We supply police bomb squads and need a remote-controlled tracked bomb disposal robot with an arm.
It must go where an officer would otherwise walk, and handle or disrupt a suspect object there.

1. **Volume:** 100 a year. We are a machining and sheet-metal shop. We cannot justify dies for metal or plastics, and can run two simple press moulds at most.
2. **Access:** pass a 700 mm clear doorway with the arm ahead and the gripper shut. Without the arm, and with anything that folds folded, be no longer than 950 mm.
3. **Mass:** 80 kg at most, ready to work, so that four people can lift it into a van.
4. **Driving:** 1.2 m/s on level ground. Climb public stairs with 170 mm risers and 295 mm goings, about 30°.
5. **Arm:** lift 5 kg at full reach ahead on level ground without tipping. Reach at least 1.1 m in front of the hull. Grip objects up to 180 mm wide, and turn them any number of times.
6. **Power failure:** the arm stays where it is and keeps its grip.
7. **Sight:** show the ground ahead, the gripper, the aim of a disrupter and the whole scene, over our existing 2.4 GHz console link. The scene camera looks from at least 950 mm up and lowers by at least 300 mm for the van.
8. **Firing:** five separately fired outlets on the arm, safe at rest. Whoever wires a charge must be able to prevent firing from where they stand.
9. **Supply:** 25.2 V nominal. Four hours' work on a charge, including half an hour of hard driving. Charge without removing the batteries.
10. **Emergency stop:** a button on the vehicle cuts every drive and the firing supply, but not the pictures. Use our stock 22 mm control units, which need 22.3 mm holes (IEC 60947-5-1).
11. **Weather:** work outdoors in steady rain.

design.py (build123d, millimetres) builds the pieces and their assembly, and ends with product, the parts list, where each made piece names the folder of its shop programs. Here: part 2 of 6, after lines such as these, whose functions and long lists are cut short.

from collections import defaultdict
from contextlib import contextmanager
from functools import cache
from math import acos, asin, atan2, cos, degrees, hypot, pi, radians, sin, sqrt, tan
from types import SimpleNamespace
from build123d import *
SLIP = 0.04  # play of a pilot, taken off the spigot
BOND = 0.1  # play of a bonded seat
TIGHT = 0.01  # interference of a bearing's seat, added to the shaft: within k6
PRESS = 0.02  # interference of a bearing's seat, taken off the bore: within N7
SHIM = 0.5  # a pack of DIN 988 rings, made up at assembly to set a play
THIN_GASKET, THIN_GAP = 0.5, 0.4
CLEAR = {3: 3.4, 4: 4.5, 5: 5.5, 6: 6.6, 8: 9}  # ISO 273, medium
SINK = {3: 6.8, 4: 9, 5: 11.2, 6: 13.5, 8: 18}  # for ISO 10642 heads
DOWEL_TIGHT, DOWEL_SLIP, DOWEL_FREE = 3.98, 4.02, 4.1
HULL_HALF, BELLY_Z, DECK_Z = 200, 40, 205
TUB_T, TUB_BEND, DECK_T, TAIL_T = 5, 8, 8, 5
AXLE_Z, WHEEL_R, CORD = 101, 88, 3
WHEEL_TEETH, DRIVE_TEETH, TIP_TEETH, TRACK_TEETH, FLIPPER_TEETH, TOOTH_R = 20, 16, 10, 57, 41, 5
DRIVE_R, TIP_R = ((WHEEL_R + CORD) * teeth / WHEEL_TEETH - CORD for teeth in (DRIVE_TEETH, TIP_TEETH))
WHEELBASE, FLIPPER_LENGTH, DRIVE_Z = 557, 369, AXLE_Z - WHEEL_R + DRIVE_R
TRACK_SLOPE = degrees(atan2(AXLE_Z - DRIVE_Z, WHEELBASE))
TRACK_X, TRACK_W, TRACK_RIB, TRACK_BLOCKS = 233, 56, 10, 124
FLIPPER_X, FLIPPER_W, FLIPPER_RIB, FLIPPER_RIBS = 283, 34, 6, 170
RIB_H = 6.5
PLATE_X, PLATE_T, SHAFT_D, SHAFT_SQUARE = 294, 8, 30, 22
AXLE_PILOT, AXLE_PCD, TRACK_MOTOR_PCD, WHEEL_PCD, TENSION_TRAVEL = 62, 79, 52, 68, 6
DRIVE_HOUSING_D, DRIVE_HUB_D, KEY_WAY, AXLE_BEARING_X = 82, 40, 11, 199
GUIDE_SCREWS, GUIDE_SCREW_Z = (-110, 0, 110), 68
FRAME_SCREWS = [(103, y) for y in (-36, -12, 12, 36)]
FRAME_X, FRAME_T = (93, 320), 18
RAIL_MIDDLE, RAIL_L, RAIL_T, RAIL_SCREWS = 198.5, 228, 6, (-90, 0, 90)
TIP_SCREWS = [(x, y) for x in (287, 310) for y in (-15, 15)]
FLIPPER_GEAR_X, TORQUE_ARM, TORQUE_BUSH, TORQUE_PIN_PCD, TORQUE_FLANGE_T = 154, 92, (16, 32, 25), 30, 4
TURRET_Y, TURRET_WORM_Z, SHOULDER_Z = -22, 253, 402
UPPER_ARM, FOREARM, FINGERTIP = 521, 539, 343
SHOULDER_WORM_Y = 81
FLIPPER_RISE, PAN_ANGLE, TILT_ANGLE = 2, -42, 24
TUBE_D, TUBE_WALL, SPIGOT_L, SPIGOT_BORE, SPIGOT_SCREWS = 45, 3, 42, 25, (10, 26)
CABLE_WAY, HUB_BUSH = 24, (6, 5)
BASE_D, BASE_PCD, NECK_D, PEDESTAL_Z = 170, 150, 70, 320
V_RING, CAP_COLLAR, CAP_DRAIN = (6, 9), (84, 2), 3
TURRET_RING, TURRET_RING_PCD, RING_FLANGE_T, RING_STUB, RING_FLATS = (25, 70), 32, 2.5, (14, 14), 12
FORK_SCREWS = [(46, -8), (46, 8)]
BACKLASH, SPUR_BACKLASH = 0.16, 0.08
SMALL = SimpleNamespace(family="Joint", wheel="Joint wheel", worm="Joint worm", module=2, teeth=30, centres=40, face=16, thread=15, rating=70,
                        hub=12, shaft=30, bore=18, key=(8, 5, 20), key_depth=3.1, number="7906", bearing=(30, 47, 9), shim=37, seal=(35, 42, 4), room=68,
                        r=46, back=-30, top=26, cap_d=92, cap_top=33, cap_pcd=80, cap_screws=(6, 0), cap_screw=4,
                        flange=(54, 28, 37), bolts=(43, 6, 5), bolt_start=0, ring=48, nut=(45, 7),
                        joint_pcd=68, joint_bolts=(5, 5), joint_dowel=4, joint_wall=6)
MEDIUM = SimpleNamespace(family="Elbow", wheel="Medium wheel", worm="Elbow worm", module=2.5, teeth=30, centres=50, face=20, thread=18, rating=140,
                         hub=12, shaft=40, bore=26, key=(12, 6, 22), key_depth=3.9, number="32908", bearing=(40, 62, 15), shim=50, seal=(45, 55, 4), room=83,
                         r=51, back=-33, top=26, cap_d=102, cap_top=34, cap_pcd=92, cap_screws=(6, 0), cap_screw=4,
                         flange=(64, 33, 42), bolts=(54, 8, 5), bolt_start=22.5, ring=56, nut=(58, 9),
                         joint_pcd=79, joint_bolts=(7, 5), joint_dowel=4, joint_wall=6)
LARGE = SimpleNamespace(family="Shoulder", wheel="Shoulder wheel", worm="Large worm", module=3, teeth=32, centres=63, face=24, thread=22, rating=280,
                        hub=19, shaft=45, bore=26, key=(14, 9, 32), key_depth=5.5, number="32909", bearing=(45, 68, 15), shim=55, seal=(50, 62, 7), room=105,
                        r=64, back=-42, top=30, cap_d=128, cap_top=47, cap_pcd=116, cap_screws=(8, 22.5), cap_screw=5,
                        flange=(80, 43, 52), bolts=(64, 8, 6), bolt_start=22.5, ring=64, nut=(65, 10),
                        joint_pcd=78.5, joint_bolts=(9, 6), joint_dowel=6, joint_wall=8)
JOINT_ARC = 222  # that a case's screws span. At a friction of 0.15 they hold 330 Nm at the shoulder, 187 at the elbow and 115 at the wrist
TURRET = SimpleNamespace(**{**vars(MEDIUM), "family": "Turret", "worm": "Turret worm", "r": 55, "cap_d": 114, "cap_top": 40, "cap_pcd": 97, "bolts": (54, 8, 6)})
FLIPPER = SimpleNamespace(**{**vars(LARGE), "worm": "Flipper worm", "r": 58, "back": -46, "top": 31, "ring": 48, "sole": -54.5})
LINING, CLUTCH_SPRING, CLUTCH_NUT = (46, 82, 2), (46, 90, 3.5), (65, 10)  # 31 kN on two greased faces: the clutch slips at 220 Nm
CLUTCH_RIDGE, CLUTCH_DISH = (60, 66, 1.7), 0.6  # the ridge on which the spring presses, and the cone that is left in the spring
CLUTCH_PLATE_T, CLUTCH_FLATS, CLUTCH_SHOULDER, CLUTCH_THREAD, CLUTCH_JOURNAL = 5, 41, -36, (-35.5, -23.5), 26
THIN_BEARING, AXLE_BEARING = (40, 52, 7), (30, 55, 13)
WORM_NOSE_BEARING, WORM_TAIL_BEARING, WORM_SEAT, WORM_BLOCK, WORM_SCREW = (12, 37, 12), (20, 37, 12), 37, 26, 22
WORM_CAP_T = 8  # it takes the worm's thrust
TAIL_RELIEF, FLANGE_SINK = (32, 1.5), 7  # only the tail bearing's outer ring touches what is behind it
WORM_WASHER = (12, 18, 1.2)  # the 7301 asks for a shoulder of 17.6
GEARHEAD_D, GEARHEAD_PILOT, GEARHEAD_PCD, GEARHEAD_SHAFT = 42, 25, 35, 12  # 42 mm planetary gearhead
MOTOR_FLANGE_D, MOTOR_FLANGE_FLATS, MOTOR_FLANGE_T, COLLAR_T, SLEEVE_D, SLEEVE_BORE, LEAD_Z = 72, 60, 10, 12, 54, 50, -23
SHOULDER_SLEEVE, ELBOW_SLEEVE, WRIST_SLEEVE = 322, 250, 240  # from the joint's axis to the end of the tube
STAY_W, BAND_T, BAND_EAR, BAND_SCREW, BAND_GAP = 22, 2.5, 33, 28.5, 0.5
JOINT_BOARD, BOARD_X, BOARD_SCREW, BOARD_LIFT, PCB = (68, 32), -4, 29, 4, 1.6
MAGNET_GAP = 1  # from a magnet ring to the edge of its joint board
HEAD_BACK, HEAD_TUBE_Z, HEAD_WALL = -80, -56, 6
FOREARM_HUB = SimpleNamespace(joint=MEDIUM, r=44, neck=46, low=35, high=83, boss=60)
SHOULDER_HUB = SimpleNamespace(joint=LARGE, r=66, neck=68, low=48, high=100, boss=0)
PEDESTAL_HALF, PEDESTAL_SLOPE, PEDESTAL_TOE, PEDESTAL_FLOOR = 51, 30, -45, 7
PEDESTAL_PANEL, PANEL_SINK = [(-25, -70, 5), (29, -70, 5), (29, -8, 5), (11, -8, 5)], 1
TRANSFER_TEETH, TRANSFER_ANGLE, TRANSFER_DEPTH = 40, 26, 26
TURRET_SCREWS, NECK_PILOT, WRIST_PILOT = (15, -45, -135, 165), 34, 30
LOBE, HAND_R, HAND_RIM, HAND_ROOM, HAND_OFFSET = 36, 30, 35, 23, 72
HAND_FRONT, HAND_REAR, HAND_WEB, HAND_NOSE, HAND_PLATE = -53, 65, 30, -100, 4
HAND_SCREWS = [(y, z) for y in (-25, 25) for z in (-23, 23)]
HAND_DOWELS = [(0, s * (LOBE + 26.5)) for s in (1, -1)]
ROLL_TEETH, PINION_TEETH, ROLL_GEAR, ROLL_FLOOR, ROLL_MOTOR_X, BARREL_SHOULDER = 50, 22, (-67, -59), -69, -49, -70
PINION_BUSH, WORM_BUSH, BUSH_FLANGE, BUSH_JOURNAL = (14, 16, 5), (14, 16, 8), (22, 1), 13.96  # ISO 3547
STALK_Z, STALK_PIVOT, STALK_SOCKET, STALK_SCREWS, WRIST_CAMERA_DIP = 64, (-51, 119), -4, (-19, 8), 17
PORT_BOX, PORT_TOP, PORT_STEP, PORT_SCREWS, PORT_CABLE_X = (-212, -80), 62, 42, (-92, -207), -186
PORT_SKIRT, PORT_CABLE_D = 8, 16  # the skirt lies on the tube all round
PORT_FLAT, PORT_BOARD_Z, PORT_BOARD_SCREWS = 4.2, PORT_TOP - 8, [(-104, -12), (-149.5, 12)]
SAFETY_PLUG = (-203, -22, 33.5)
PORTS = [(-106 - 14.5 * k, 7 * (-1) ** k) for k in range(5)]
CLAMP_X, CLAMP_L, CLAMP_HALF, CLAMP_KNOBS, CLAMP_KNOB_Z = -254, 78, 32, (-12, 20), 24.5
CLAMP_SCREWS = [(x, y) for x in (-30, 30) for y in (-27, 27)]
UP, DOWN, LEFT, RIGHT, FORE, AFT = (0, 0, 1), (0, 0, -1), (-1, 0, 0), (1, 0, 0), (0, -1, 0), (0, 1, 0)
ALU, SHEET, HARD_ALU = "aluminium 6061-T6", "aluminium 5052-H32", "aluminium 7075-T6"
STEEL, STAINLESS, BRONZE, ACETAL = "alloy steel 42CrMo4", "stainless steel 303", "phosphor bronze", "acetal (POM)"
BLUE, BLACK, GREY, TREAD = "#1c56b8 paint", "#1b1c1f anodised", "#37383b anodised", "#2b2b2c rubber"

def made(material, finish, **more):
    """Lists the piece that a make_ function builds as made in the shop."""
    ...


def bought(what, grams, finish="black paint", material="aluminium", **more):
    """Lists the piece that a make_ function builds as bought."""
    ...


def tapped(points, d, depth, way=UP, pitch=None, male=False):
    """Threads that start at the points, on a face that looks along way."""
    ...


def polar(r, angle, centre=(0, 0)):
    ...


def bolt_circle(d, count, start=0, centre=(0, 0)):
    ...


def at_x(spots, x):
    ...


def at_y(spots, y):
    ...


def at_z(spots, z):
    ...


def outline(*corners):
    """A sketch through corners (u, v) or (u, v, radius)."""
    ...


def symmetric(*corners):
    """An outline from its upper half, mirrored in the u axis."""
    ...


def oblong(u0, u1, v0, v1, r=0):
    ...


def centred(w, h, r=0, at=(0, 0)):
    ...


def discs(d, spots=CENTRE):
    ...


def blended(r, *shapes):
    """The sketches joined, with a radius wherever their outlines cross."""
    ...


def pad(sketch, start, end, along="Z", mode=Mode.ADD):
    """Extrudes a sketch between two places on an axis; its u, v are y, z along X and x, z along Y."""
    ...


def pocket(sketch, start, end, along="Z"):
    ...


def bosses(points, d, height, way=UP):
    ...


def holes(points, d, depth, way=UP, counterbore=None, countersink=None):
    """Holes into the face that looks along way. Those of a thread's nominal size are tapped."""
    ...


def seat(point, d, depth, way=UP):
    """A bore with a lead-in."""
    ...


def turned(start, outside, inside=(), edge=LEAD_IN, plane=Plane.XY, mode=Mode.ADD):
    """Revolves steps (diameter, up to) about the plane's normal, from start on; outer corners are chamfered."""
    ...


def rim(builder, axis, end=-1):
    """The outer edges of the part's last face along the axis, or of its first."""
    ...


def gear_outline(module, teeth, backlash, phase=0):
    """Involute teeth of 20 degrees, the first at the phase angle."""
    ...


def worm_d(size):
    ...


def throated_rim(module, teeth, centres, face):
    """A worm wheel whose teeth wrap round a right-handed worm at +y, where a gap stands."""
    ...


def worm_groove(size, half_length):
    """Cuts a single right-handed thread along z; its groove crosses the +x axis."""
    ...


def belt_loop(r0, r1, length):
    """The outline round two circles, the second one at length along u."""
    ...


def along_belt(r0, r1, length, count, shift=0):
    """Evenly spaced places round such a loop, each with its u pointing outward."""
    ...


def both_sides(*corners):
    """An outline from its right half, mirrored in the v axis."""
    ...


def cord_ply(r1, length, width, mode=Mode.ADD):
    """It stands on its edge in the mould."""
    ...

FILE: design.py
def track_carcass(r1, length, teeth, width, thickness, rib, shift=0):
    pad(belt_loop(WHEEL_R + thickness, r1 + thickness, length), -width / 2, width / 2)
    pocket(belt_loop(WHEEL_R, r1, length), -width / 2, width / 2)
    roots = [tuple((place * Pos(-CORD, 0)).position)[:2] for place in along_belt(WHEEL_R + CORD, r1 + CORD, length, teeth, shift)]
    pad(discs(2 * TOOTH_R, roots), -width / 2, width / 2)
    pad(belt_loop(WHEEL_R + 1, r1 + 1, length) - belt_loop(WHEEL_R - RIB_H, r1 - RIB_H, length), -rib / 2, rib / 2)
    cord_ply(r1, length, width, Mode.SUBTRACT)


def tread(places, height, foot, crown):
    block = symmetric((-1, foot / 2), (height, crown / 2))
    with BuildSketch() as sketch:
        with Locations(*places):
            add(block)
    return sketch.sketch


TRACK_CENTRES = hypot(WHEELBASE, AXLE_Z - DRIVE_Z)
PLY = "endless aramid cord ply, rubberised, 1 thick, 130 N a mm of width at 1% stretch"  # a main track stretches 0.09% at the motor's peak


@bought(f"{PLY}, for the main track", 105, TREAD, "rubber NR")
def make_main_track_ply():
    with BuildPart() as ply:
        cord_ply(DRIVE_R, TRACK_CENTRES, TRACK_W)
    return ply.part


@bought(f"{PLY}, for the flipper track", 45, TREAD, "rubber NR")
def make_flipper_track_ply():
    with BuildPart() as ply:
        cord_ply(TIP_R, FLIPPER_LENGTH, FLIPPER_W)
    return ply.part


@made("rubber NR", TREAD)
def make_main_track():
    with BuildPart() as track:
        track_carcass(DRIVE_R, TRACK_CENTRES, TRACK_TEETH, TRACK_W, 7, TRACK_RIB)
        for side, shift in ((1, 0), (-1, 0.5)):
            blocks = along_belt(WHEEL_R + 7, DRIVE_R + 7, TRACK_CENTRES, TRACK_BLOCKS, shift)
            pad(tread(blocks, AXLE_Z - WHEEL_R - 7, 9.5, 6.5), 0, side * TRACK_W / 2)
    return track.part


FLIPPER_SHIFT = (FLIPPER_RISE + TRACK_SLOPE) * WHEEL_TEETH / 360  # teeth by which the flipper track has run on


@made("rubber NR", TREAD)
def make_flipper_track():
    with BuildPart() as track:
        track_carcass(TIP_R, FLIPPER_LENGTH, FLIPPER_TEETH, FLIPPER_W, 9, FLIPPER_RIB, FLIPPER_SHIFT)
        pad(tread(along_belt(WHEEL_R + 9, TIP_R + 9, FLIPPER_LENGTH, FLIPPER_RIBS), 3, 5.2, 3.2), -FLIPPER_W / 2, FLIPPER_W / 2)
    return track.part


@made(ACETAL, "black plastic")
def make_track_guide():
    """x points outward from the wall of the tub; the shoe rides on the teeth of the lower run."""
    sole = AXLE_Z - WHEEL_R + TOOTH_R + 0.3
    with BuildPart() as guide:
        pad(both_sides((120, sole, 30), (145, sole + 9, 3), (130, GUIDE_SCREW_Z + 11, 8)), 0, 50, "X")
        pocket(oblong(-150, 150, sole + 16, 100), 11, 50, "X")
        for y in (-55, 55):
            pocket(centred(84, 28, 11, (y, sole + 36)), 0, 11, "X")
        pocket(centred(TRACK_RIB + 3, 300, 0, (TRACK_X - HULL_HALF, 0)), sole - 1, sole + 3)
        holes([(11, y, GUIDE_SCREW_Z) for y in GUIDE_SCREWS], CLEAR[5], 11, RIGHT)
    return guide.part


@made(STEEL, "blackened steel")
def make_flipper_shaft():
    end = PLATE_X + PLATE_T - 0.5
    with BuildPart() as shaft:
        turned(-end, [(SHAFT_D, end)])
        for side in (1, -1):
            pocket(centred(40, 40) - centred(SHAFT_SQUARE - SLIP, SHAFT_SQUARE - SLIP), side * PLATE_X, side * end)  # the flippers are clamped on these shoulders
            holes([(0, 0, side * end)], 8, 22, (0, 0, side))
        pocket(centred(8, 56, 4, (0, FLIPPER_GEAR_X)), SHAFT_D / 2 - 3, SHAFT_D, "X")  # DIN 6885-3
    return shaft.part


@made(HARD_ALU, GREY)
def make_flipper_plate():
    with BuildPart() as plate:
        pad(symmetric((-28, 20, 16), (84, 50, 8), (114, 50, 5)), PLATE_X, PLATE_X + PLATE_T)
        pocket(centred(SHAFT_SQUARE, SHAFT_SQUARE), PLATE_X, PLATE_X + PLATE_T)
        holes(at_z(FRAME_SCREWS, PLATE_X + PLATE_T), CLEAR[6], PLATE_T, countersink=SINK[6])
    return plate.part


@made(ALU, GREY)
def make_end_washer():
    with BuildPart() as washer:
        turned(0, [(36, 5.5)], edge=1.5)
        holes([(0, 0, 5.5)], CLEAR[8], 5.5, countersink=SINK[8])
    return washer.part


RUN_LEAN = degrees(asin((WHEEL_R - TIP_R) / FLIPPER_LENGTH))
RAIL_SOLE = WHEEL_R - TOOTH_R - 0.5  # from the axle, square to the track's run
RAIL_SEAT = RAIL_SOLE - RAIL_T
RAIL_HOLES = [(x, RAIL_SEAT - 5) for x in RAIL_SCREWS]
RAILS = [Rot(0, 0, -side * RUN_LEAN) * Pos(RAIL_MIDDLE, 0) * Rot(0, 0, 90 - 90 * side) for side in (1, -1)]


@made(ALU, GREY)
def make_flipper_frame():
    lean = radians(RUN_LEAN)
    edge = lambda x, inset=0: (RAIL_SEAT - inset - x * sin(lean)) / cos(lean)
    with BuildPart() as frame:
        through = (PLATE_X - FRAME_T, PLATE_X)
        pad(symmetric(*[(x, edge(x), 4) for x in FRAME_X]), *through)
        pocket(symmetric((118, edge(118, 25.5), 7), (262, edge(262, 25.5), 12)), *through)
        for side in (1, -1):
            pocket(outline(*[(x, side * edge(x, inset), 4.3) for x, inset in ((120, 9.5), (270, 9.5), (270, 19), (120, 19))]), *through)
        pocket(symmetric((112, edge(112, 9.5), 6.5), (275, edge(275, 9.5), 6.5)), through[0], through[0] + 9)  # lightens it from the inboard side
        holes(at_z(FRAME_SCREWS + TIP_SCREWS, PLATE_X), 6, FRAME_T)
        holes([(rail * Pos(*spot, through[0])).position for rail in RAILS for spot in RAIL_HOLES], 4, 10, DOWN)
    return frame.part


@made(ACETAL, "black plastic")
def make_slide_rail():
    """Caps an edge of the flipper's frame. The track's teeth slide on it, and the guide rib runs free in its groove"""
    half, cheek = RAIL_L / 2, PLATE_X - FRAME_T
    with BuildPart() as rail:
        pad(both_sides((half, RAIL_SEAT - 10, 2), (half, RAIL_SOLE - 2.5), (half - 15, RAIL_SOLE, 30)), cheek - RAIL_T, PLATE_X)
        pocket(oblong(-half, half, 0, RAIL_SEAT), cheek, PLATE_X)
        pocket(centred(RAIL_L, FLIPPER_RIB + 3, 0, (0, FLIPPER_X)), RAIL_SOLE - 3, RAIL_SOLE, "Y")
        holes(at_z(RAIL_HOLES, cheek), CLEAR[4], RAIL_T)
    return rail.part


@made(HARD_ALU, GREY)
def make_tip_plate():
    with BuildPart() as plate:
        through = (PLATE_X, PLATE_X + 5)
        pad(blended(6, discs(2 * (TIP_R - TOOTH_R - 1.5), [(FLIPPER_LENGTH, 0)]), oblong(275, FLIPPER_LENGTH, -27, 27, 5)), *through)  # inside the track's teeth
        for spot in TIP_SCREWS:  # slots, to tension the flipper track
            pocket(centred(CLEAR[6] + TENSION_TRAVEL, CLEAR[6], CLEAR[6] / 2, spot), *through)
        holes([(FLIPPER_LENGTH, 0, through[1])], CLEAR[6], 5, countersink=SINK[6])
    return plate.part


# ---------------------------------------------------------------- worm joints
WORM_SQUARE = [(u, v) for u in (-WORM_SCREW, WORM_SCREW) for v in (-WORM_SCREW, WORM_SCREW)]
GEARHEAD_SCREWS = bolt_circle(GEARHEAD_PCD, 4, 45)
TURRET_RING_SCREWS = bolt_circle(TURRET_RING_PCD, 3)
FLIPPER_LID_SCREWS = [(x, y) for x in (-42, 42) for y in (-47, 47)]


def worm_screws(size):
    return [(size.centres + u, v) for u, v in WORM_SQUARE]


def cap_screws(size):
    return bolt_circle(size.cap_pcd, *size.cap_screws)


def joint_step(size):
    return JOINT_ARC / (size.joint_bolts[0] - 1)


def joint_screws(size):
    return [polar(size.joint_pcd / 2, joint_step(size) * k - 90 - JOINT_ARC / 2) for k in range(size.joint_bolts[0])]


def joint_dowels(size):
    return [polar(size.joint_pcd / 2, side * (JOINT_ARC - joint_step(size)) / 2 - 90) for side in (1, -1)]


def flange_screws(size):
    return bolt_circle(*size.bolts[:2], size.bolt_start)


def flange_dowel(size):
    return [polar(size.bolts[0] / 2, size.bolt_start + 180 / size.bolts[1])]


def cap_pilot(size):
    # A room over 100 is milled, not bored, and its pilot gets more play
    return size.room - (SLIP if size.room <= 100 else 0.1)


def board_y(size):
    """The joint board's edge, with the angle sensor, lies close beside the magnet ring."""
    return size.ring / 2 + MAGNET_GAP + JOINT_BOARD[1] / 2


def board_screws(size):
    return [(BOARD_X + s * BOARD_SCREW, board_y(size)) for s in (1, -1)]


def d_outline(r, block, corner=6):
    return outline((-r, -r, r), (r, -r, r), (r, block, corner), (-r, block, corner))


def worm_bore(size):
    """The seat of both worm bearings, the screws at its ends, and the two posts of the joint board."""
    for side in (1, -1):
        seat((side * size.r, size.centres, 0), WORM_SEAT, size.r, (side, 0, 0))
        holes(at_x(worm_screws(size), side * size.r), 4, 10, (side, 0, 0))
    bosses(at_z(board_screws(size), size.back), 7, BOARD_LIFT, DOWN)
    holes(at_z(board_screws(size), size.back - BOARD_LIFT), 3, 9, DOWN)


def gear_case(size):
    _, bearing_d, bearing_w = size.bearing
    pad(d_outline(size.r, size.centres + WORM_BLOCK, 1), size.back, size.top)
    seat((0, 0, size.top), size.room, size.top + size.hub - 1)
    seat((0, 0, 1 - size.hub), bearing_d, bearing_w + 1 + SHIM)
    pocket(discs(bearing_d - 5), size.back, 0)
    holes(at_z(cap_screws(size), size.top), size.cap_screw, 2 * size.cap_screw + 2)
    worm_bore(size)


def arm_case(size):
    with BuildPart() as case:
        gear_case(size)
        holes(at_z(joint_screws(size), size.back), size.joint_bolts[1], 2 * size.joint_bolts[1] + 3, DOWN)
        holes(at_z(joint_dowels(size), size.back), size.joint_dowel - PRESS, size.joint_wall, DOWN)
        holes([(size.r, size.centres, LEAD_Z - 0.5)], 5.5, size.r - 33, RIGHT)  # the motor's lead
        pocket(centred(11, 11, 5.5, (34.5, size.centres)), size.back, LEAD_Z + 3)
    return case.part


@made(ALU, BLACK)
def make_joint_case():
    return arm_case(SMALL)


@made(ALU, BLACK)
def make_elbow_case():
    return arm_case(MEDIUM)


@made(ALU, BLACK)
def make_shoulder_case():
    return arm_case(LARGE)


def turret_screws():
    return [polar(TURRET.cap_pcd / 2, angle) for angle in TURRET_SCREWS]


@made(ALU, BLACK)
def make_turret_case():
    with BuildPart() as case:
        gear_case(TURRET)
        holes(at_z(turret_screws(), TURRET.top), CLEAR[6], TURRET.top - TURRET.back)
    return case.part


@made(ALU, "aluminium")
def make_flipper_case():
    """Rides on the flipper shaft, clear of the welded floor; a rubber bush in its ear takes the torque."""
    size, (_, bush_d, bush_w) = FLIPPER, TORQUE_BUSH
    with BuildPart() as case:
        block = oblong(-size.r, size.r, size.sole, size.centres + WORM_BLOCK, 1)
        pad(both_sides((size.r, size.sole, 52), (size.r, size.centres + WORM_BLOCK, 1)), size.back, size.top)
        pad(blended(10.5, block, symmetric((0, 23), (TORQUE_ARM + 23, 23, 23))), size.top - bush_w, size.top)
        pocket(oblong(-size.r, size.r, size.centres - 5, size.centres + WORM_BLOCK), size.back, -WORM_BLOCK - 1)
        seat((TORQUE_ARM, 0, size.top), bush_d - SLIP, bush_w)
        seat((0, 0, size.top), size.room, size.top - CLUTCH_SHOULDER - 0.5)
        seat((0, 0, CLUTCH_SHOULDER + 0.5), THIN_BEARING[1] - PRESS, THIN_BEARING[2] + 0.5)
        pocket(discs(48), size.back, 0)
        holes(at_z(FLIPPER_LID_SCREWS, size.top), 4, 10)
        worm_bore(size)
    return case.part


@made(ALU, "aluminium")
def make_flipper_case_lid():
    size = FLIPPER
    with BuildPart() as lid:
        pad(oblong(-size.r + 1, size.r - 1, size.sole + 1, 56, 5), size.top, size.top + 6)
        turned(size.top - 5, [(cap_pilot(size), size.top + 2)])
        seat((0, 0, size.top - 5), THIN_BEARING[1] - PRESS, THIN_BEARING[2], DOWN)
        pocket(discs(48), size.top, size.top + 6)
        holes(at_z(FLIPPER_LID_SCREWS, size.top + 6), CLEAR[4], 6)
    return lid.part


def bearing_cap(size):
    bearing = size.bearing
    lip = size.hub + bearing[2]
    turned(size.hub + 1, [(min(size.room - 8, bearing[1] + 10), size.top - 6), (cap_pilot(size), size.top), (size.cap_d, size.cap_top)],
           [(bearing[1], lip), (size.seal[1], size.flange[1] - 1), (size.flange[0] + 2, size.cap_top)])
    holes(at_z(cap_screws(size), size.cap_top), CLEAR[size.cap_screw], size.cap_top - size.top,
          counterbore=(2 * size.cap_screw - 0.5, size.cap_top - size.top - 3))


@made(ALU, BLACK)
def make_joint_cap():
    with BuildPart() as cap:
        bearing_cap(SMALL)
    return cap.part


@made(ALU, BLACK)
def make_elbow_cap():
    with BuildPart() as cap:
        bearing_cap(MEDIUM)
    return cap.part


@made(ALU, BLACK)
def make_shoulder_cap():
    with BuildPart() as cap:
        bearing_cap(LARGE)
    return cap.part


@made(ALU, BLACK)
def make_turret_cap():
    with BuildPart() as cap:
        bearing_cap(TURRET)
        turned(TURRET.cap_top - 1, [(CAP_COLLAR[0], TURRET.cap_top + CAP_COLLAR[1])])  # the neck's V-ring runs on it, above the rain that stands on the cap
        pocket(discs(NECK_D + 2), TURRET.flange[2] - 4, TURRET.cap_top + CAP_COLLAR[1])
        pocket(discs(CAP_DRAIN + 0.2, [(0, TURRET.flange[1] - 1 + CAP_DRAIN / 2)]), -TURRET.cap_d / 2, TURRET.cap_d / 2, "Y")  # drains the top of the lip seal
        holes(at_z(turret_screws(), TURRET.cap_top), CLEAR[6], 14, counterbore=(11, 9))
    return cap.part


def nut_z(size):
    """The magnet ring, 8 thick, runs 1 clear of the case."""
    return size.back - 9


def shaft_end(size):
    return nut_z(size) - size.nut[1] - 1


def shaft_thread(size):
    return tapped([(0, 0, shaft_end(size))], size.shaft, size.nut[1] + 3, DOWN, 1.5, male=True)


def joint_shaft(size):
    """Stainless, as its flange and its ground seal land stand in the weather."""
    flange_d, flange_low, flange_top = size.flange
    end, (key_w, _, key_l) = shaft_end(size), size.key
    with BuildPart() as shaft:
        turned(end, [(size.shaft, nut_z(size) + 2), (size.shaft - 2.4, nut_z(size) + 5), (size.shaft, size.hub + size.bearing[2]),
                     (size.seal[0], flange_low), (flange_d - SLIP, flange_top)], [(size.bore, flange_top)])
        for side in (1, -1):  # two square-ended keys to DIN 6885: 100 MPa at most in the steel hub at the peak torque
            pocket(centred(key_w, key_l + 7, 3.5), side * (size.shaft / 2 - size.key_depth), side * size.shaft, "X")
        holes(at_z(flange_screws(size), flange_top), size.bolts[2], flange_top - flange_low)
        holes(at_z(flange_dowel(size), flange_top), DOWEL_TIGHT, 6)
        if size is TURRET:
            holes(at_z(TURRET_RING_SCREWS, end), 3, 8, DOWN)
    return shaft.part


@made(STAINLESS, "stainless steel", threads=shaft_thread(SMALL))
def make_joint_shaft():
    return joint_shaft(SMALL)


@made(STAINLESS, "stainless steel", threads=shaft_thread(MEDIUM))
def make_elbow_shaft():
    return joint_shaft(MEDIUM)


@made(STAINLESS, "stainless steel", threads=shaft_thread(TURRET))
def make_turret_shaft():
    return joint_shaft(TURRET)


@made(STAINLESS, "stainless steel", threads=shaft_thread(LARGE))
def make_shoulder_shaft():
    return joint_shaft(LARGE)


def of_set(size):
    return f"of a matched worm set to DIN 3975, centres {size.centres}, module {size.module}, {size.teeth}:1, {size.rating} Nm"


def worm_wheel(size):
    key_w, key_h, _ = size.key
    with BuildPart() as wheel:
        add(throated_rim(size.module, size.teeth, size.centres, size.face))
        turned(-size.hub, [(size.shaft + 6, 1.5 - size.hub), (size.shaft + 18, size.hub - 1.5), (size.shaft + 6, size.hub)])
        seat((0, 0, size.hub), size.shaft + PRESS, 2 * size.hub)
        pocket(centred(size.shaft + 2 * (key_h - size.key_depth + 0.2), key_w), -size.hub, size.hub)  # DIN 6885
    return wheel.part


WHEEL = "throated wheel, CuSn12Ni rim on a keyed steel hub,"


@bought(f"{WHEEL} {of_set(SMALL)}", 350, "bronze", "bronze")
def make_joint_wheel():
    return worm_wheel(SMALL)


@bought(f"{WHEEL} {of_set(MEDIUM)}", 580, "bronze", "bronze")
def make_medium_wheel():
    return worm_wheel(MEDIUM)


@bought(f"{WHEEL} {of_set(LARGE)}", 1320, "bronze", "bronze")
def make_shoulder_wheel():
    return worm_wheel(LARGE)


@bought(f"throated CuSn12Ni wheel, plain bore, {of_set(FLIPPER)}", 1200, "bronze", "bronze")
def make_clutch_wheel():
    with BuildPart() as wheel:
        add(throated_rim(FLIPPER.module, FLIPPER.teeth, FLIPPER.centres, FLIPPER.face))
        seat((0, 0, FLIPPER.face / 2), LINING[0], FLIPPER.face)
    return wheel.part


@made(STEEL, "steel", threads=tapped([(0, 0, CLUTCH_THREAD[0])], 45, CLUTCH_THREAD[1] - CLUTCH_THREAD[0], DOWN, 1.5, male=True))
def make_clutch_hub():
    journal, end, (start, stop) = THIN_BEARING[0] + TIGHT, CLUTCH_SHOULDER - THIN_BEARING[2], CLUTCH_THREAD
    nose = AXLE_BEARING_X - FLIPPER_GEAR_X  # it rests against the wall's bearing
    with BuildPart() as hub:
        turned(end, [(journal, CLUTCH_SHOULDER), (43, start), (45, stop), (42.6, stop + 3), (LINING[0] - SLIP, FLIPPER.face / 2 + LINING[2]),
                     (LINING[1], CLUTCH_JOURNAL - 4), (43, CLUTCH_JOURNAL), (journal, CLUTCH_JOURNAL + THIN_BEARING[2]), (38, nose)], [(SHAFT_D + SLIP, nose)])
        pocket(centred(60, 60) - centred(60, CLUTCH_FLATS - 0.1), CLUTCH_SHOULDER, -FLIPPER.face / 2 - 1)
        pocket(oblong(0, SHAFT_D / 2 + 2.2, -4, 4), end, nose)  # DIN 6885-3
    return hub.part


@made(STEEL, "steel")
def make_clutch_plate():
    """Turns with the hub on its two flats, so that a slip doesn't reach the spring or undo the nut. Its ridge takes the spring over the middle of the lining."""
    with BuildPart() as plate:
        pad(discs(CLUTCH_SPRING[1]), -CLUTCH_PLATE_T, 0)
        pad(discs(CLUTCH_RIDGE[1]) - discs(CLUTCH_RIDGE[0]), -CLUTCH_PLATE_T - CLUTCH_RIDGE[2], -CLUTCH_PLATE_T)
        pocket(discs(LINING[0] + 0.6) & centred(60, CLUTCH_FLATS), -CLUTCH_PLATE_T, 0)
    return plate.part


def worm_root(size):
    """The plain shank on both sides of the thread."""
    return round(worm_d(size) - 2.5 * size.module - 0.3, 1)


def worm_washer(size):
    """How thick a support washer the nose bearing needs: none where the shank is shoulder enough."""
    return WORM_WASHER[2] if worm_root(size) < WORM_WASHER[1] else 0


def joint_worm(size):
    """z runs along the worm toward its motor."""
    end = size.r + 2
    with BuildPart() as worm:
        turned(-size.thread, [(worm_d(size) + 2 * size.module, size.thread)], edge=0)
        worm_groove(size, size.thread)
        turned(2 - size.r, [(WORM_NOSE_BEARING[0] + TIGHT, 2 - size.r + WORM_NOSE_BEARING[2] + worm_washer(size)), (worm_root(size), end - 24),
                            (23, end - WORM_TAIL_BEARING[2]), (WORM_TAIL_BEARING[0] + TIGHT, end)])
        seat((0, 0, end), GEARHEAD_SHAFT + 0.05, 19)
        pocket(oblong(0, GEARHEAD_SHAFT / 2 + 1.8, -2, 2), end - 16, end)  # DIN 6885
    return worm.part


def bought_worm(size, grams):
    return bought(f"worm shaft {2 * size.r} long, 16MnCr5 case-hardened and ground, {of_set(size)}", grams, "steel", "steel")


@bought_worm(SMALL, 170)
def make_joint_worm():
    return joint_worm(SMALL)


@bought_worm(MEDIUM, 265)
def make_elbow_worm():
    return joint_worm(MEDIUM)


@bought_worm(TURRET, 280)
def make_turret_worm():
    return joint_worm(TURRET)


@bought_worm(LARGE, 455)
def make_large_worm():
    return joint_worm(LARGE)


@bought_worm(FLIPPER, 420)
def make_flipper_worm():
    return joint_worm(FLIPPER)


@made(ALU, BLACK)
def make_worm_cap():
    with BuildPart() as cap:
        pad(centred(2 * WORM_BLOCK, 2 * WORM_BLOCK, 4), 0, WORM_CAP_T)
        turned(SHIM - 2, [(WORM_SEAT - SLIP, 1)])
        pocket(discs(29), -2, 0)
        holes(at_z(WORM_SQUARE, WORM_CAP_T), CLEAR[4], WORM_CAP_T)
    return cap.part


@made(ALU, BLACK)
def make_motor_flange():
    with BuildPart() as flange:
        turned(0, [(MOTOR_FLANGE_D, MOTOR_FLANGE_T)], [(WORM_SEAT + 0.02, 2), (TAIL_RELIEF[0], 2 + TAIL_RELIEF[1]), (GEARHEAD_PILOT, MOTOR_FLANGE_T)], edge=0)
        pad(centred(MOTOR_FLANGE_FLATS, MOTOR_FLANGE_FLATS), 0, MOTOR_FLANGE_T, mode=Mode.INTERSECT)
        holes(at_z(GEARHEAD_SCREWS, 0), CLEAR[4], MOTOR_FLANGE_T, DOWN, counterbore=(7.5, FLANGE_SINK))
        holes(at_z(WORM_SQUARE, 0), CLEAR[4], MOTOR_FLANGE_T, DOWN)
        holes([(0, LEAD_Z - 0.5, 0)], 5.5, MOTOR_FLANGE_T, DOWN)
    return flange.part


@made(ALU, BLACK)
def make_sleeve_collar():
    with BuildPart() as collar:
        turned(0, [(MOTOR_FLANGE_D, COLLAR_T)], [(SLEEVE_BORE + 2, 2), (SLEEVE_D + BOND, COLLAR_T)], edge=0)
        pad(centred(MOTOR_FLANGE_FLATS, MOTOR_FLANGE_FLATS), 0, COLLAR_T, mode=Mode.INTERSECT)
        holes(at_z(WORM_SQUARE, COLLAR_T), CLEAR[4], COLLAR_T)
    return collar.part


def tube(d, wall, start, end):
    turned(start, [(d, end)], [(d - 2 * wall, end)], edge=0)


def motor_sleeve(size, end):
    with BuildPart() as sleeve:
        tube(SLEEVE_D, (SLEEVE_D - SLEEVE_BORE) / 2, size.r + MOTOR_FLANGE_T + 2, end)
    return sleeve.part


@made(ALU, BLACK)
def make_shoulder_sleeve():
    return motor_sleeve(LARGE, SHOULDER_SLEEVE)


@made(ALU, BLACK)
def make_elbow_sleeve():
    return motor_sleeve(MEDIUM, ELBOW_SLEEVE)


@made(ALU, BLACK)
def make_wrist_sleeve():
    return motor_sleeve(SMALL, WRIST_SLEEVE)


@made(ALU, BLACK)
def make_sleeve_end():
    with BuildPart() as end:
        turned(-8, [(SLEEVE_BORE - BOND, 0), (SLEEVE_D, 3)], [(44, 0), (0, 3)], edge=0.7)
    return end.part


BAND_SCREWS = [(s * BAND_SCREW, -STAY_W / 2) for s in (1, -1)]


def stay_reach(size):
    return hypot(size.centres, HEAD_TUBE_Z)


def sleeve_stay(size):
    """Steadies the end of a motor sleeve on the arm tube beside it, to which a band clamps it."""
    reach = stay_reach(size)
    with BuildPart() as stay:
        foot = symmetric((BAND_GAP - reach, BAND_EAR), (11 - reach, BAND_EAR, 3), (29 - reach, 13, 6.5), (0, 13))
        pad(blended(6.5, discs(SLEEVE_D + 7), foot), -STAY_W, 0)
        pocket(discs(TUBE_D, [(-reach, 0)]), -STAY_W, 0)
        seat((0, 0, -STAY_W), SLEEVE_D + BOND, STAY_W, DOWN)
        holes(at_x(BAND_SCREWS, BAND_GAP - reach), 3, 8, LEFT)
    return stay.part


@made(ALU, BLACK)
def make_sleeve_stay():
    return sleeve_stay(SMALL)


@made(ALU, BLACK)
def make_elbow_stay():
    return sleeve_stay(MEDIUM)


@made(ALU, BLACK)
def make_stay_band():
    with BuildPart() as band:
        pad(blended(3.5, discs(TUBE_D + 2 * BAND_T), centred(14, 2 * BAND_EAR, 1)), 4 - STAY_W, -4)
        pocket(discs(TUBE_D), -STAY_W, 0)
        pocket(oblong(-BAND_GAP, 40, -40, 40), -STAY_W, 0)
        holes(at_x(BAND_SCREWS, -12), CLEAR[3], 12, LEFT, counterbore=(6.2, 6))
    return band.part


def small_board():
    with BuildPart() as board:
        pad(centred(*JOINT_BOARD), 0, PCB)
        holes([(s * BOARD_SCREW, 0, PCB) for s in (1, -1)], 3.2, PCB)
    return board.part


@made("FR4", "green")
def make_joint_board():
    return small_board()


@made("FR4", "green")
def make_shoulder_board():
    return small_board()


@made("FR4", "green")
def make_hand_board():
    return small_board()


# ---------------------------------------------------------------- turret and shoulder
BASE_LOW = DECK_Z - TURRET_WORM_Z
TRANSFER_CENTRES = TRANSFER_TEETH  # two equal gears of module 1
TURRET_MOTOR = polar(TRANSFER_CENTRES, 180 - TRANSFER_ANGLE)  # seen along the worm, from its axis
TRANSFER_SCREWS = [polar(32, angle, TURRET_MOTOR) for angle in (36, 222)]

TRANSFER_DOWELS = [(6, 28), (-37, -14)]  # they set the gears' centres


@made(ALU, BLACK)
def make_turret_base():
    """The raised land runs right round the cable way, and the turret case closes it."""
    with BuildPart() as base:
        turned(BASE_LOW, [(BASE_D, BASE_LOW + 11)], edge=1)
        pad(blended(6.5, discs(2 * TURRET.r + 14), oblong(-45, 38, 0, 67.5, 10)), BASE_LOW, TURRET.back)
        pocket(blended(0, discs(62), oblong(-40, 33, 20, 62.5, 5.5)), BASE_LOW, TURRET.back)
        holes(at_z(bolt_circle(BASE_PCD, 8), BASE_LOW + 11), CLEAR[8], 11, counterbore=(14, 4.5))
        holes(at_z(turret_screws(), TURRET.back), 6, TURRET.back - BASE_LOW)
    return base.part


@made(SHEET, "aluminium")
def make_ring_fork():
    """Under the deck: it keeps the stub of the turret's slip ring from turning, and leaves it free to float."""
    flat = RING_FLATS / 2 + 0.25
    with BuildPart() as fork:
        pad(symmetric((-10, 13, 2), (FORK_SCREWS[0][0] + 8, 16, 4)), -TUB_T, 0)
        pocket(oblong(-15, 9, -flat, flat, 2), -TUB_T, 0)
        holes(at_z(FORK_SCREWS, 0), 4, TUB_T)
    return fork.part


def transfer_outline():
    half, left, top = WORM_BLOCK + 1, TURRET_MOTOR[0] - 30, TURRET_MOTOR[1] + 28
    return outline((half, -half, 5), (half, half, 5), (-20, top, 25), (left, top, 24), (left, -10, 10), (-half, -half, 5))


@made(ALU, BLACK)
def make_transfer_case():
    with BuildPart() as case:
        pad(transfer_outline(), 0, TRANSFER_DEPTH)
        pocket(discs(44, [(0, 0), TURRET_MOTOR]), 8, TRANSFER_DEPTH)
        seat((0, 0, 0), WORM_SEAT + 0.02, 2, DOWN)
        pocket(discs(TAIL_RELIEF[0]), 2, 2 + TAIL_RELIEF[1])
        pocket(discs(GEARHEAD_PILOT), 0, 8)
        holes(at_z(transfer_bolts(), TRANSFER_DEPTH), CLEAR[4], TRANSFER_DEPTH)
        holes(at_z(TRANSFER_SCREWS, TRANSFER_DEPTH), 4, 10)
        holes(at_z(TRANSFER_DOWELS, TRANSFER_DEPTH), DOWEL_TIGHT, 6)
        pocket(oblong(-80, 0, TURRET.top - 0.5, 60), 0, 3)  # clears the turret cap
    return case.part


def transfer_bolts():
    """The corners of the worm's square that the motor's gear leaves free."""
    return [p for p in WORM_SQUARE if hypot(p[0] - TURRET_MOTOR[0], p[1] - TURRET_MOTOR[1]) > 26]


@made(ALU, BLACK)
def make_transfer_lid():
    with BuildPart() as lid:
        pad(transfer_outline(), 0, 6)
        chamfer(rim(lid, Axis.Z), 0.5)
        seat((*TURRET_MOTOR, 6), GEARHEAD_PILOT, 6)
        holes(at_z(bolt_circle(GEARHEAD_PCD, 4, 45, TURRET_MOTOR), 0), CLEAR[4], 6, DOWN, countersink=SINK[4])
        holes(at_z(transfer_bolts() + TRANSFER_SCREWS, 6), CLEAR[4], 6)
        holes(at_z(TRANSFER_DOWELS, 6), DOWEL_SLIP, 6)
    return lid.part


TRANSFER_HUB, TRANSFER_FACE, TRANSFER_KEYS, TRANSFER_BORE = (24, 9), (15, 24), (-7, 20.2), GEARHEAD_SHAFT + 0.03
TRANSFER_SET_SCREW = [(0, TRANSFER_HUB[0] / 2, (TRANSFER_HUB[1] + TRANSFER_FACE[0]) / 2)]


@made(STEEL, "steel")
def make_transfer_gear():
    """Slides on its keyed shaft by hand, and a set screw keeps it there."""
    (hub_d, low), top = TRANSFER_HUB, TRANSFER_FACE[1]
    with BuildPart() as gear:
        pad(gear_outline(1, TRANSFER_TEETH, SPUR_BACKLASH), *TRANSFER_FACE)
        pad(discs(hub_d), low, TRANSFER_FACE[0])
        seat((0, 0, top), TRANSFER_BORE, top - low)
        pocket(oblong(0, GEARHEAD_SHAFT / 2 + 1.8, -2, 2), low, top)  # DIN 6885
        holes(TRANSFER_SET_SCREW, 3, hub_d / 2, AFT)
    return gear.part


@made(STEEL, "steel")
def make_transfer_shaft():
    with BuildPart() as shaft:
        turned(-16, [(GEARHEAD_SHAFT, 2), (16, TRANSFER_HUB[1]), (GEARHEAD_SHAFT, 25.5)])
        for middle in TRANSFER_KEYS:
            pocket(centred(4, 8, 2, (0, middle)), GEARHEAD_SHAFT / 2 - 2.5, 7, "X")  # DIN 6885
    return shaft.part


def flange_spacer(size, steps, pilot, second_dowel=False):
    """Sits on a joint's flange, whose face is z = 0, and has a pilot for the piece beyond it."""
    top = steps[-1][1]
    with BuildPart() as neck:
        turned(-3, [*steps, (pilot - SLIP, top + 3)], [(size.flange[0], 0), (max(size.bore, 22), top + 3)])
        holes(at_z(flange_screws(size), top), CLEAR[size.bolts[2]], top)
        holes(at_z(flange_dowel(size), 0), DOWEL_FREE, 5, DOWN)
        if second_dowel:
            holes(at_z(flange_dowel(size), top), DOWEL_TIGHT, 6)
    return neck.part


NECK_H = PEDESTAL_Z - TURRET_WORM_Z - TURRET.flange[2]
PEDESTAL_BACK = SHOULDER_WORM_Y + LARGE.back
PEDESTAL_LOW = PEDESTAL_Z - SHOULDER_Z
PEDESTAL_FACE = Plane((0, PEDESTAL_TOE, PEDESTAL_LOW), x_dir=RIGHT, z_dir=(0, -cos(radians(PEDESTAL_SLOPE)), sin(radians(PEDESTAL_SLOPE))))
PEDESTAL_RISE = (PEDESTAL_HALF - PEDESTAL_LOW) / cos(radians(PEDESTAL_SLOPE))
PEDESTAL_SCREWS = [(s * (PEDESTAL_HALF - inset), v) for s in (1, -1) for inset, v in ((3.3, 8), (3.3, 44), (3.3, 80), (7.7, 119))]


@made(ALU, BLACK)
def make_turret_neck():
    return flange_spacer(TURRET, [(NECK_D, NECK_H - 6), (NECK_D + 6, NECK_H)], NECK_PILOT, second_dowel=True)


def arch(half, low, top, corner):
    return both_sides((half, low, corner), (half, top, half))


@made(ALU, BLACK)
def make_pedestal():
    """The origin is where the turret's axis crosses the shoulder's."""
    floor, wall = PEDESTAL_LOW + PEDESTAL_FLOOR, PEDESTAL_BACK - LARGE.joint_wall
    with BuildPart() as pedestal:
        pad(arch(PEDESTAL_HALF, PEDESTAL_LOW, PEDESTAL_HALF, 3), PEDESTAL_TOE, PEDESTAL_BACK, "Y")
        split(bisect_by=PEDESTAL_FACE, keep=Keep.BOTTOM)
        pocket(arch(PEDESTAL_HALF - 6.5, floor, PEDESTAL_HALF - 6.5, 10.5), PEDESTAL_TOE, wall, "Y")
        pocket(blended(0, discs(LARGE.nut[0] + 3), oblong(-42, 42, -69.5, -27, 5.5)), wall, PEDESTAL_BACK, "Y")
        holes([(x, PEDESTAL_BACK, -y) for x, y in joint_screws(LARGE)], CLEAR[LARGE.joint_bolts[1]], LARGE.joint_wall, AFT)
        holes([(x, PEDESTAL_BACK, -y) for x, y in joint_dowels(LARGE)], LARGE.joint_dowel + PRESS, LARGE.joint_wall, AFT)
        for side in (1, -1):
            pocket(outline(*PEDESTAL_PANEL), side * (PEDESTAL_HALF - PANEL_SINK), side * PEDESTAL_HALF, "X")
        seat((0, 0, PEDESTAL_LOW), NECK_PILOT, PEDESTAL_FLOOR, DOWN)
        holes(at_z(flange_screws(TURRET), PEDESTAL_LOW), CLEAR[6], PEDESTAL_FLOOR, DOWN)
        holes(at_z(flange_dowel(TURRET), PEDESTAL_LOW), DOWEL_FREE, PEDESTAL_FLOOR, DOWN)
        holes([PEDESTAL_FACE.from_local_coords(p) for p in PEDESTAL_SCREWS], 3, 7, PEDESTAL_FACE.z_dir)
    return pedestal.part


def cover_gasket(outer, opening, spots, screw=3):
    """Its holes grip the cover's screws"""
    with BuildPart() as gasket:
        pad(outer, 0, THIN_GASKET)
        pocket(opening, 0, THIN_GASKET)
        pocket(discs(screw - 0.1, spots), 0, THIN_GASKET)
    return gasket.part


@made("rubber EPDM", "black rubber")
def make_pedestal_gasket():
    return cover_gasket(arch(PEDESTAL_HALF, 0, PEDESTAL_RISE - 1, 3), arch(PEDESTAL_HALF - 7, 9, PEDESTAL_RISE - 9, 10.5), PEDESTAL_SCREWS)


@made(ALU, BLACK)
def make_pedestal_cover():
    with BuildPart() as cover:
        pad(arch(PEDESTAL_HALF, 0, PEDESTAL_RISE - 1, 3), 0, 3)
        pad(both_sides((41, 12, 8), (39, PEDESTAL_RISE - 14, 22)), 3, 11)
        fillet(rim(cover, Axis.Z), 4)
        pocket(both_sides((36, 17, 9), (34, PEDESTAL_RISE - 19, 18)), 0, 8)
        holes(at_z(PEDESTAL_SCREWS, 3), CLEAR[3], 3)
    return cover.part


# ---------------------------------------------------------------- links
NECK_HALF = 24


def tangent_corner(r, neck):
    """Where the tangent from the neck's corner to a drum of radius r meets the line v = r."""
    angle = atan2(NECK_HALF, neck) + acos(r / hypot(neck, NECK_HALF))
    return r * tan((pi / 2 - angle) / 2)


def spigot(neck, z, wall):
    """Carries an arm tube along +x; the bus passes through it with its plug on."""
    fit_d, end = TUBE_D - 2 * TUBE_WALL - 2 * BOND, neck + SPIGOT_L
    turned(neck - 2, [(fit_d, end)], edge=1, plane=Plane((0, 0, z), x_dir=AFT, z_dir=RIGHT))
    seat((end, 0, z), SPIGOT_BORE, SPIGOT_L + wall + 3, RIGHT)
    pocket(discs(4, [(neck + x, 0) for x in SPIGOT_SCREWS]), z - TUBE_D / 2, z + TUBE_D / 2)


def hub_cover_screws(hub):
    return bolt_circle(2 * hub.r - 6, 6, 30)


def link_hub(hub):
    flange_d, _, face = hub.joint.flange
    pad(symmetric((hub.neck, NECK_HALF, 1), (tangent_corner(hub.r, hub.neck), hub.r, hub.r), (-hub.r, hub.r, hub.r)), hub.low, hub.high)
    seat((0, 0, hub.high), 2 * hub.r - 12, hub.high - face - 7)
    seat((0, 0, hub.low), flange_d, face - hub.low, DOWN)
    holes([(0, 0, face + 7)], hub.joint.bore + 4, 7, countersink=hub.joint.bore + 8)
    holes(at_z(flange_screws(hub.joint), face), CLEAR[hub.joint.bolts[2]], 7, DOWN)
    holes(at_z(flange_dowel(hub.joint), face), DOWEL_FREE, 7, DOWN)
    holes(at_z(hub_cover_screws(hub), hub.high), 3, 9)
    spigot(hub.neck, (hub.low + hub.high) / 2, hub.neck - hub.r + 6 + HUB_BUSH[1])


@made(ALU, BLACK)
def make_forearm_hub():
    with BuildPart() as hub:
        link_hub(FOREARM_HUB)
    return hub.part


@made(ALU, BLACK)
def make_shoulder_hub():
    with BuildPart() as hub:
        link_hub(SHOULDER_HUB)
        holes([(0, -SHOULDER_HUB.r, 74)], 8, 8, FORE, counterbore=(22, 1.5))  # for the breather
    return hub.part


HUB_SEAL_Z = -3.2


def hub_cover(hub):
    plug = 2 * hub.r - 12.2
    with BuildPart() as cover:
        turned(-6, [(plug, HUB_SEAL_Z - 1), (plug - 2.2, HUB_SEAL_Z + 1), (plug, 0), (2 * hub.r, 4)], [(plug - 8, 1.5), (0, 4)], edge=0.7)
        if hub.boss:
            turned(2, [(hub.boss, 6)], edge=0.7)
        holes(at_z(hub_cover_screws(hub), 4), CLEAR[3], 4, counterbore=(7, 2))
    return cover.part


@made(ALU, BLACK)
def make_forearm_hub_cover():
    return hub_cover(FOREARM_HUB)


@made(ALU, BLACK)
def make_shoulder_hub_cover():
    return hub_cover(SHOULDER_HUB)


def head_outline(size):
    return d_outline(size.r, size.centres + WORM_BLOCK, 5)


def head_room(size):
    return d_outline(size.r - HEAD_WALL, size.centres + WORM_BLOCK - 4, 10.5)


def head_screws(size):
    corners = [(s * (size.r - 4.5), size.centres + WORM_BLOCK - 4.5) for s in (1, -1)]
    return [polar(size.r - 3, angle) for angle in (-60, -100, -140, -180)] + corners + [(size.r - 3, 20)]


def link_head(size):
    """Ends an arm tube, carries the next joint and houses its board."""
    r, block, floor = size.r, size.centres + WORM_BLOCK, size.back - size.joint_wall
    with BuildPart() as head:
        pad(outline((-r, -r, r), (tangent_corner(r, r), -r, r), (r, -NECK_HALF, 1), (r, block, 5), (-r, block, 5)), HEAD_BACK, size.back)
        pocket(head_room(size), HEAD_BACK, floor)
        pocket(blended(0, discs(size.nut[0] + 5), oblong(-39.5, 39.5, 21, block - 6.5, 5.5)), floor, size.back)
        holes(at_z(joint_screws(size), size.back), CLEAR[size.joint_bolts[1]], size.joint_wall)
        holes(at_z(joint_dowels(size), size.back), DOWEL_FREE, size.joint_wall)
        holes(at_z(head_screws(size), HEAD_BACK), 3, 8, DOWN)
        spigot(r, HEAD_TUBE_Z, HEAD_WALL)
    return head.part


def head_cover(size):
    with BuildPart() as cover:
        pad(head_outline(size), HEAD_BACK - 6, HEAD_BACK)
        fillet(rim(cover, Axis.Z, 0), 3)
        pocket(d_outline(size.r - 8, size.centres + WORM_BLOCK - 8, 10.5), HEAD_BACK - 3.5, HEAD_BACK)
        holes(at_z(head_screws(size), HEAD_BACK - 6), CLEAR[3], 6, DOWN, counterbore=(7, 3.5))
    return cover.part


@made(ALU, BLACK)
def make_link_head():
    return link_head(SMALL)


@made(ALU, BLACK)
def make_elbow_head():
    return link_head(MEDIUM)


@made("rubber EPDM", "black rubber")
def make_head_gasket():
    return cover_gasket(head_outline(SMALL), head_room(SMALL), head_screws(SMALL))


@made("rubber EPDM", "black rubber")
def make_elbow_gasket():
    return cover_gasket(head_outline(MEDIUM), head_room(MEDIUM), head_screws(MEDIUM))


@made(ALU, BLACK)
def make_head_cover():
    return head_cover(SMALL)


@made(ALU, BLACK)
def make_elbow_cover():
    return head_cover(MEDIUM)


def arm_tube(hub, length, next_size):
    """z runs from the joint that carries it to the next; x lies along their axes."""
    start, end = hub.neck, length - next_size.r
    tube(TUBE_D, TUBE_WALL, start, end)
    pocket(discs(CLEAR[4], [(0, z) for x in SPIGOT_SCREWS for z in (start + x, end - x)]), -TUBE_D, TUBE_D, "X")


@made(ALU, BLACK)
def make_upper_arm_tube():
    with BuildPart() as arm:
        arm_tube(SHOULDER_HUB, UPPER_ARM, MEDIUM)
    return arm.part


@made(ALU, BLACK)
def make_forearm_tube():
    with BuildPart() as arm:
        arm_tube(FOREARM_HUB, FOREARM, SMALL)
        holes([(0, TUBE_D / 2, -x) for x in PORT_SCREWS], 3, 5, AFT)
        holes([(0, TUBE_D / 2, -PORT_CABLE_X)], PORT_CABLE_D, 6, AFT)
    return arm.part


PORT_BOARD, PORT_BOARD_X, AIMING_AXIS, AIMING_LEAD = (70, 32), -135, (-12, 66), (-9, 51)
PORT_BOARD_HOLES = [(x - PORT_BOARD_X, -y) for x, y in PORT_BOARD_SCREWS]


def port_hole(play=0):
    """The flat clocks a socket, so that its pins meet the board's holes."""
    with BuildSketch() as sketch:
        Circle(5 + play)
        add(oblong(-6, 6, PORT_FLAT + play, 6), mode=Mode.SUBTRACT)
        fillet(sketch.vertices().group_by(Axis.Y)[-1], 1.8)
    return sketch.sketch


@made(ALU, BLACK)
def make_port_box():
    (front, rear), ((corner, _), (ledge, _)) = PORT_BOX, PORT_BOARD_SCREWS
    with BuildPart() as box:
        pad(outline((front, PORT_SKIRT), (rear, PORT_SKIRT), (rear, PORT_TOP, 6), (-178, PORT_TOP, 3), (-178, PORT_STEP, 5.5), (front, PORT_STEP, 1)), -22, 22, "Y")
        pocket(oblong(-174, -97, -19, 19, 8.5), PORT_SKIRT, PORT_BOARD_Z)
        pocket(outline((-174, -19, 8.5), (corner - 4.5, -19, 6.5), (corner - 4.5, -8, 4), (-97, -8, 6.5), (-97, 19, 8.5), (ledge + 4.5, 19, 6.5), (ledge + 4.5, 8, 4),
                       (ledge - 4.5, 8, 4), (ledge - 4.5, 19, 6.5), (-174, 19, 8.5)), PORT_BOARD_Z, PORT_TOP - 3)  # two ledges carry the board
        pocket(outline((-209, -19, 4.5), (-97, -19, 8.5), (-97, 19, 8.5), (-202, 19, 8.5), (-202, -4.5, 2), (-209, -4.5, 4.5)), PORT_SKIRT, PORT_STEP - 3)
        pocket(discs(TUBE_D), front, rear, "X")
        for spot in PORTS:
            pocket(Pos(*spot) * port_hole(0.05), PORT_TOP - 3, PORT_TOP)
        holes([SAFETY_PLUG], 8, 7, FORE)
        holes(at_z(PORT_BOARD_SCREWS, PORT_BOARD_Z), 3, 6, DOWN)
        holes([(PORT_SCREWS[0], 0, PORT_TOP)], CLEAR[3], 45, counterbore=(6.2, 12.5))
        holes([(PORT_SCREWS[1], 0, PORT_STEP)], CLEAR[3], 25, counterbore=(6.2, 2.5))
        holes([(-178, *AIMING_LEAD)], 5.5, 5, LEFT)
    return box.part


@made("FR4", "green")
def make_port_board():
    with BuildPart() as board:
        pad(centred(*PORT_BOARD), 0, PCB)
        holes(at_z(PORT_BOARD_HOLES, PCB), 3.2, PCB)
    return board.part


@made(ALU, BLACK)
def make_clamp_saddle():
    with BuildPart() as saddle:
        pad(both_sides((CLAMP_HALF, 0.5), (CLAMP_HALF, 31, 2)), -CLAMP_L / 2, CLAMP_L / 2, "X")
        pocket(discs(TUBE_D), -CLAMP_L / 2, CLAMP_L / 2, "X")
        pocket(oblong(-CLAMP_L, CLAMP_L, -25, -15), 19, 31)  # the aiming camera's rail
        holes(at_z(CLAMP_SCREWS, 0.5), 5, 12, DOWN)
        holes([(x, -CLAMP_HALF, CLAMP_KNOB_Z) for x in CLAMP_KNOBS], 5, 7, FORE)
    return saddle.part


@made(ALU, BLACK)
def make_clamp_shell():
    with BuildPart() as shell:
        pad(both_sides((20, -38, 2), (CLAMP_HALF, -26, 2), (CLAMP_HALF, -0.5)), -CLAMP_L / 2, CLAMP_L / 2, "X")
        pocket(discs(TUBE_D), -CLAMP_L / 2, CLAMP_L / 2, "X")
        holes(at_z(CLAMP_SCREWS, -38), CLEAR[5], 38, DOWN, counterbore=(11, 21))
    return shell.part


# ---------------------------------------------------------------- hand
LOBES = [(0, LOBE), (0, -LOBE)]
SMALL_MOTOR_SCREWS = bolt_circle(26, 4)  # 32 mm planetary gearhead
ACCESS_SCREWS = bolt_circle(62, 4, 45)
SLIP_RING_SCREW, HAND_CABLE_Z = 10, 46
HAND_BOARD_X = HAND_WEB + 24
WRIST_SPACER_H = HAND_OFFSET - HAND_R - SMALL.flange[2]


def hand_outline(r):
    return centred(2 * r, 2 * (LOBE + r), r)


def hand_room():
    return blended(0, discs(2 * HAND_ROOM, LOBES), discs(2 * HAND_ROOM), centred(JOINT_BOARD[1] + 2, 2 * LOBE))


@made(ALU, BLACK)
def make_wrist_spacer():
    return flange_spacer(SMALL, [(64, WRIST_SPACER_H)], WRIST_PILOT)


@made(ALU, BLACK)
def make_hand_body():
    with BuildPart() as body:
        pad(hand_outline(HAND_R), HAND_FRONT, HAND_REAR, "X")
        room = hand_room()
        pocket(room, HAND_FRONT, HAND_WEB, "X")
        pocket(room, HAND_WEB + 4, HAND_REAR, "X")
        holes(at_x(HAND_SCREWS, HAND_FRONT), 4, 11, LEFT)
        holes(at_x(HAND_DOWELS, HAND_FRONT), DOWEL_SLIP, 7, LEFT)
        holes(at_x(HAND_SCREWS, HAND_REAR), 4, 11, RIGHT)
        holes([(HAND_WEB + 4, 0, 0)], 15, 4, RIGHT)  # the slip ring, and the plug on its rotor's lead
        holes([(HAND_WEB + 4, 0, s * HAND_CABLE_Z) for s in (1, -1)], CABLE_WAY, 4, RIGHT)  # cable ways
        holes(at_x([(s * SLIP_RING_SCREW, 0) for s in (1, -1)] + [(0, s * BOARD_SCREW) for s in (1, -1)], HAND_WEB + 4), 3, 4, RIGHT)
        holes([(0, HAND_R, 0)], 53, 2 * HAND_R - 6, AFT)  # the way to the wrist's screws
        seat((0, -HAND_R, 0), WRIST_PILOT, 6, FORE)
        holes(at_y(flange_screws(SMALL), -HAND_R), CLEAR[5], 6, FORE)
        holes([(x, -HAND_R, -y) for x, y in flange_dowel(SMALL)], DOWEL_FREE, 6, FORE)
        holes(at_y(ACCESS_SCREWS, HAND_R), 3, 8, AFT)
        pocket(oblong(-28, 14, -20, 20), STALK_Z, STALK_Z + 5)
        holes([(x, -1, STALK_Z) for x in STALK_SCREWS], 3, 6)
        holes([(STALK_SOCKET, -1, STALK_Z)], 10, 7)
    return body.part


@made("rubber EPDM", "black rubber")
def make_access_gasket():
    return cover_gasket(discs(70), discs(53), ACCESS_SCREWS)


@made(SHEET, BLACK)
def make_access_cover():
    with BuildPart() as cover:
        pad(discs(70), HAND_R, HAND_R + 3, "Y")
        pocket(discs(CLEAR[3], ACCESS_SCREWS), HAND_R, HAND_R + 3, "Y")
    return cover.part


@made(ALU, BLACK)
def make_motor_plate():
    face = HAND_FRONT - HAND_PLATE
    with BuildPart() as plate:
        pad(hand_outline(HAND_RIM), face, HAND_FRONT, "X")
        pad(discs(34, LOBES[:1]), HAND_FRONT, ROLL_MOTOR_X, "X")
        pocket(discs(35), face, HAND_FRONT, "X")
        seat((ROLL_MOTOR_X, 0, LOBE), PINION_BUSH[1], ROLL_MOTOR_X - face, RIGHT)  # for the gearhead's pilot and the pinion's bush
        holes([(face, y, LOBE + z) for y, z in SMALL_MOTOR_SCREWS], CLEAR[3], ROLL_MOTOR_X - face, LEFT, countersink=SINK[3])
        holes(at_x(HAND_SCREWS, face), CLEAR[4], HAND_PLATE, LEFT)
        holes(at_x(HAND_DOWELS, face), DOWEL_SLIP, HAND_PLATE, LEFT)
    return plate.part


@made(ALU, BLACK)
def make_roll_housing():
    back, face = HAND_FRONT - HAND_PLATE, -72
    with BuildPart() as housing:
        pad(hand_outline(HAND_RIM), face, back, "X")
        fillet(rim(housing, Axis.X, 0), 3)
        turned(HAND_NOSE, [(59, face + 2)], edge=1, plane=Plane.YZ)
        pad(blended(4.5, discs(59), discs(22, LOBES[:1])), face - 5, face, "X")  # holds the pinion's outer bush
        pocket(blended(0, discs(55), discs(36, LOBES[:1])), ROLL_FLOOR, back, "X")
        holes([(ROLL_FLOOR, 0, LOBE)], PINION_BUSH[1] - TIGHT, PINION_BUSH[2] + 1, RIGHT)
        pocket(discs(49), HAND_NOSE, back, "X")
        seat((ROLL_FLOOR, 0, 0), THIN_BEARING[1] - PRESS, 8, RIGHT)
        seat((HAND_NOSE, 0, 0), THIN_BEARING[1] - PRESS, 16, LEFT)
        holes(at_x(HAND_SCREWS, HAND_NOSE), CLEAR[4], 43, LEFT, counterbore=(7.5, 34))
        holes(at_x(HAND_DOWELS, back), DOWEL_TIGHT, 6, RIGHT)
    return housing.part


@made("rubber EPDM", "black rubber")
def make_hand_gasket():
    return cover_gasket(hand_outline(HAND_R), hand_room(), HAND_SCREWS, 4)


@made(ALU, BLACK)
def make_hand_cap():
    with BuildPart() as cap:
        pad(hand_outline(HAND_RIM - 1), HAND_REAR, HAND_REAR + 17, "X")
        chamfer(rim(cap, Axis.X), 1.5)
        pad(hand_outline(26), HAND_REAR + 17, HAND_REAR + 36, "X")
        fillet(rim(cap, Axis.X), 5)
        pocket(centred(34, 2 * (LOBE + HAND_ROOM), 17), HAND_REAR, HAND_REAR + 32, "X")
        holes(at_x(HAND_SCREWS, HAND_REAR + 36), CLEAR[4], 36, RIGHT, counterbore=(7.5, 24))
    return cap.part
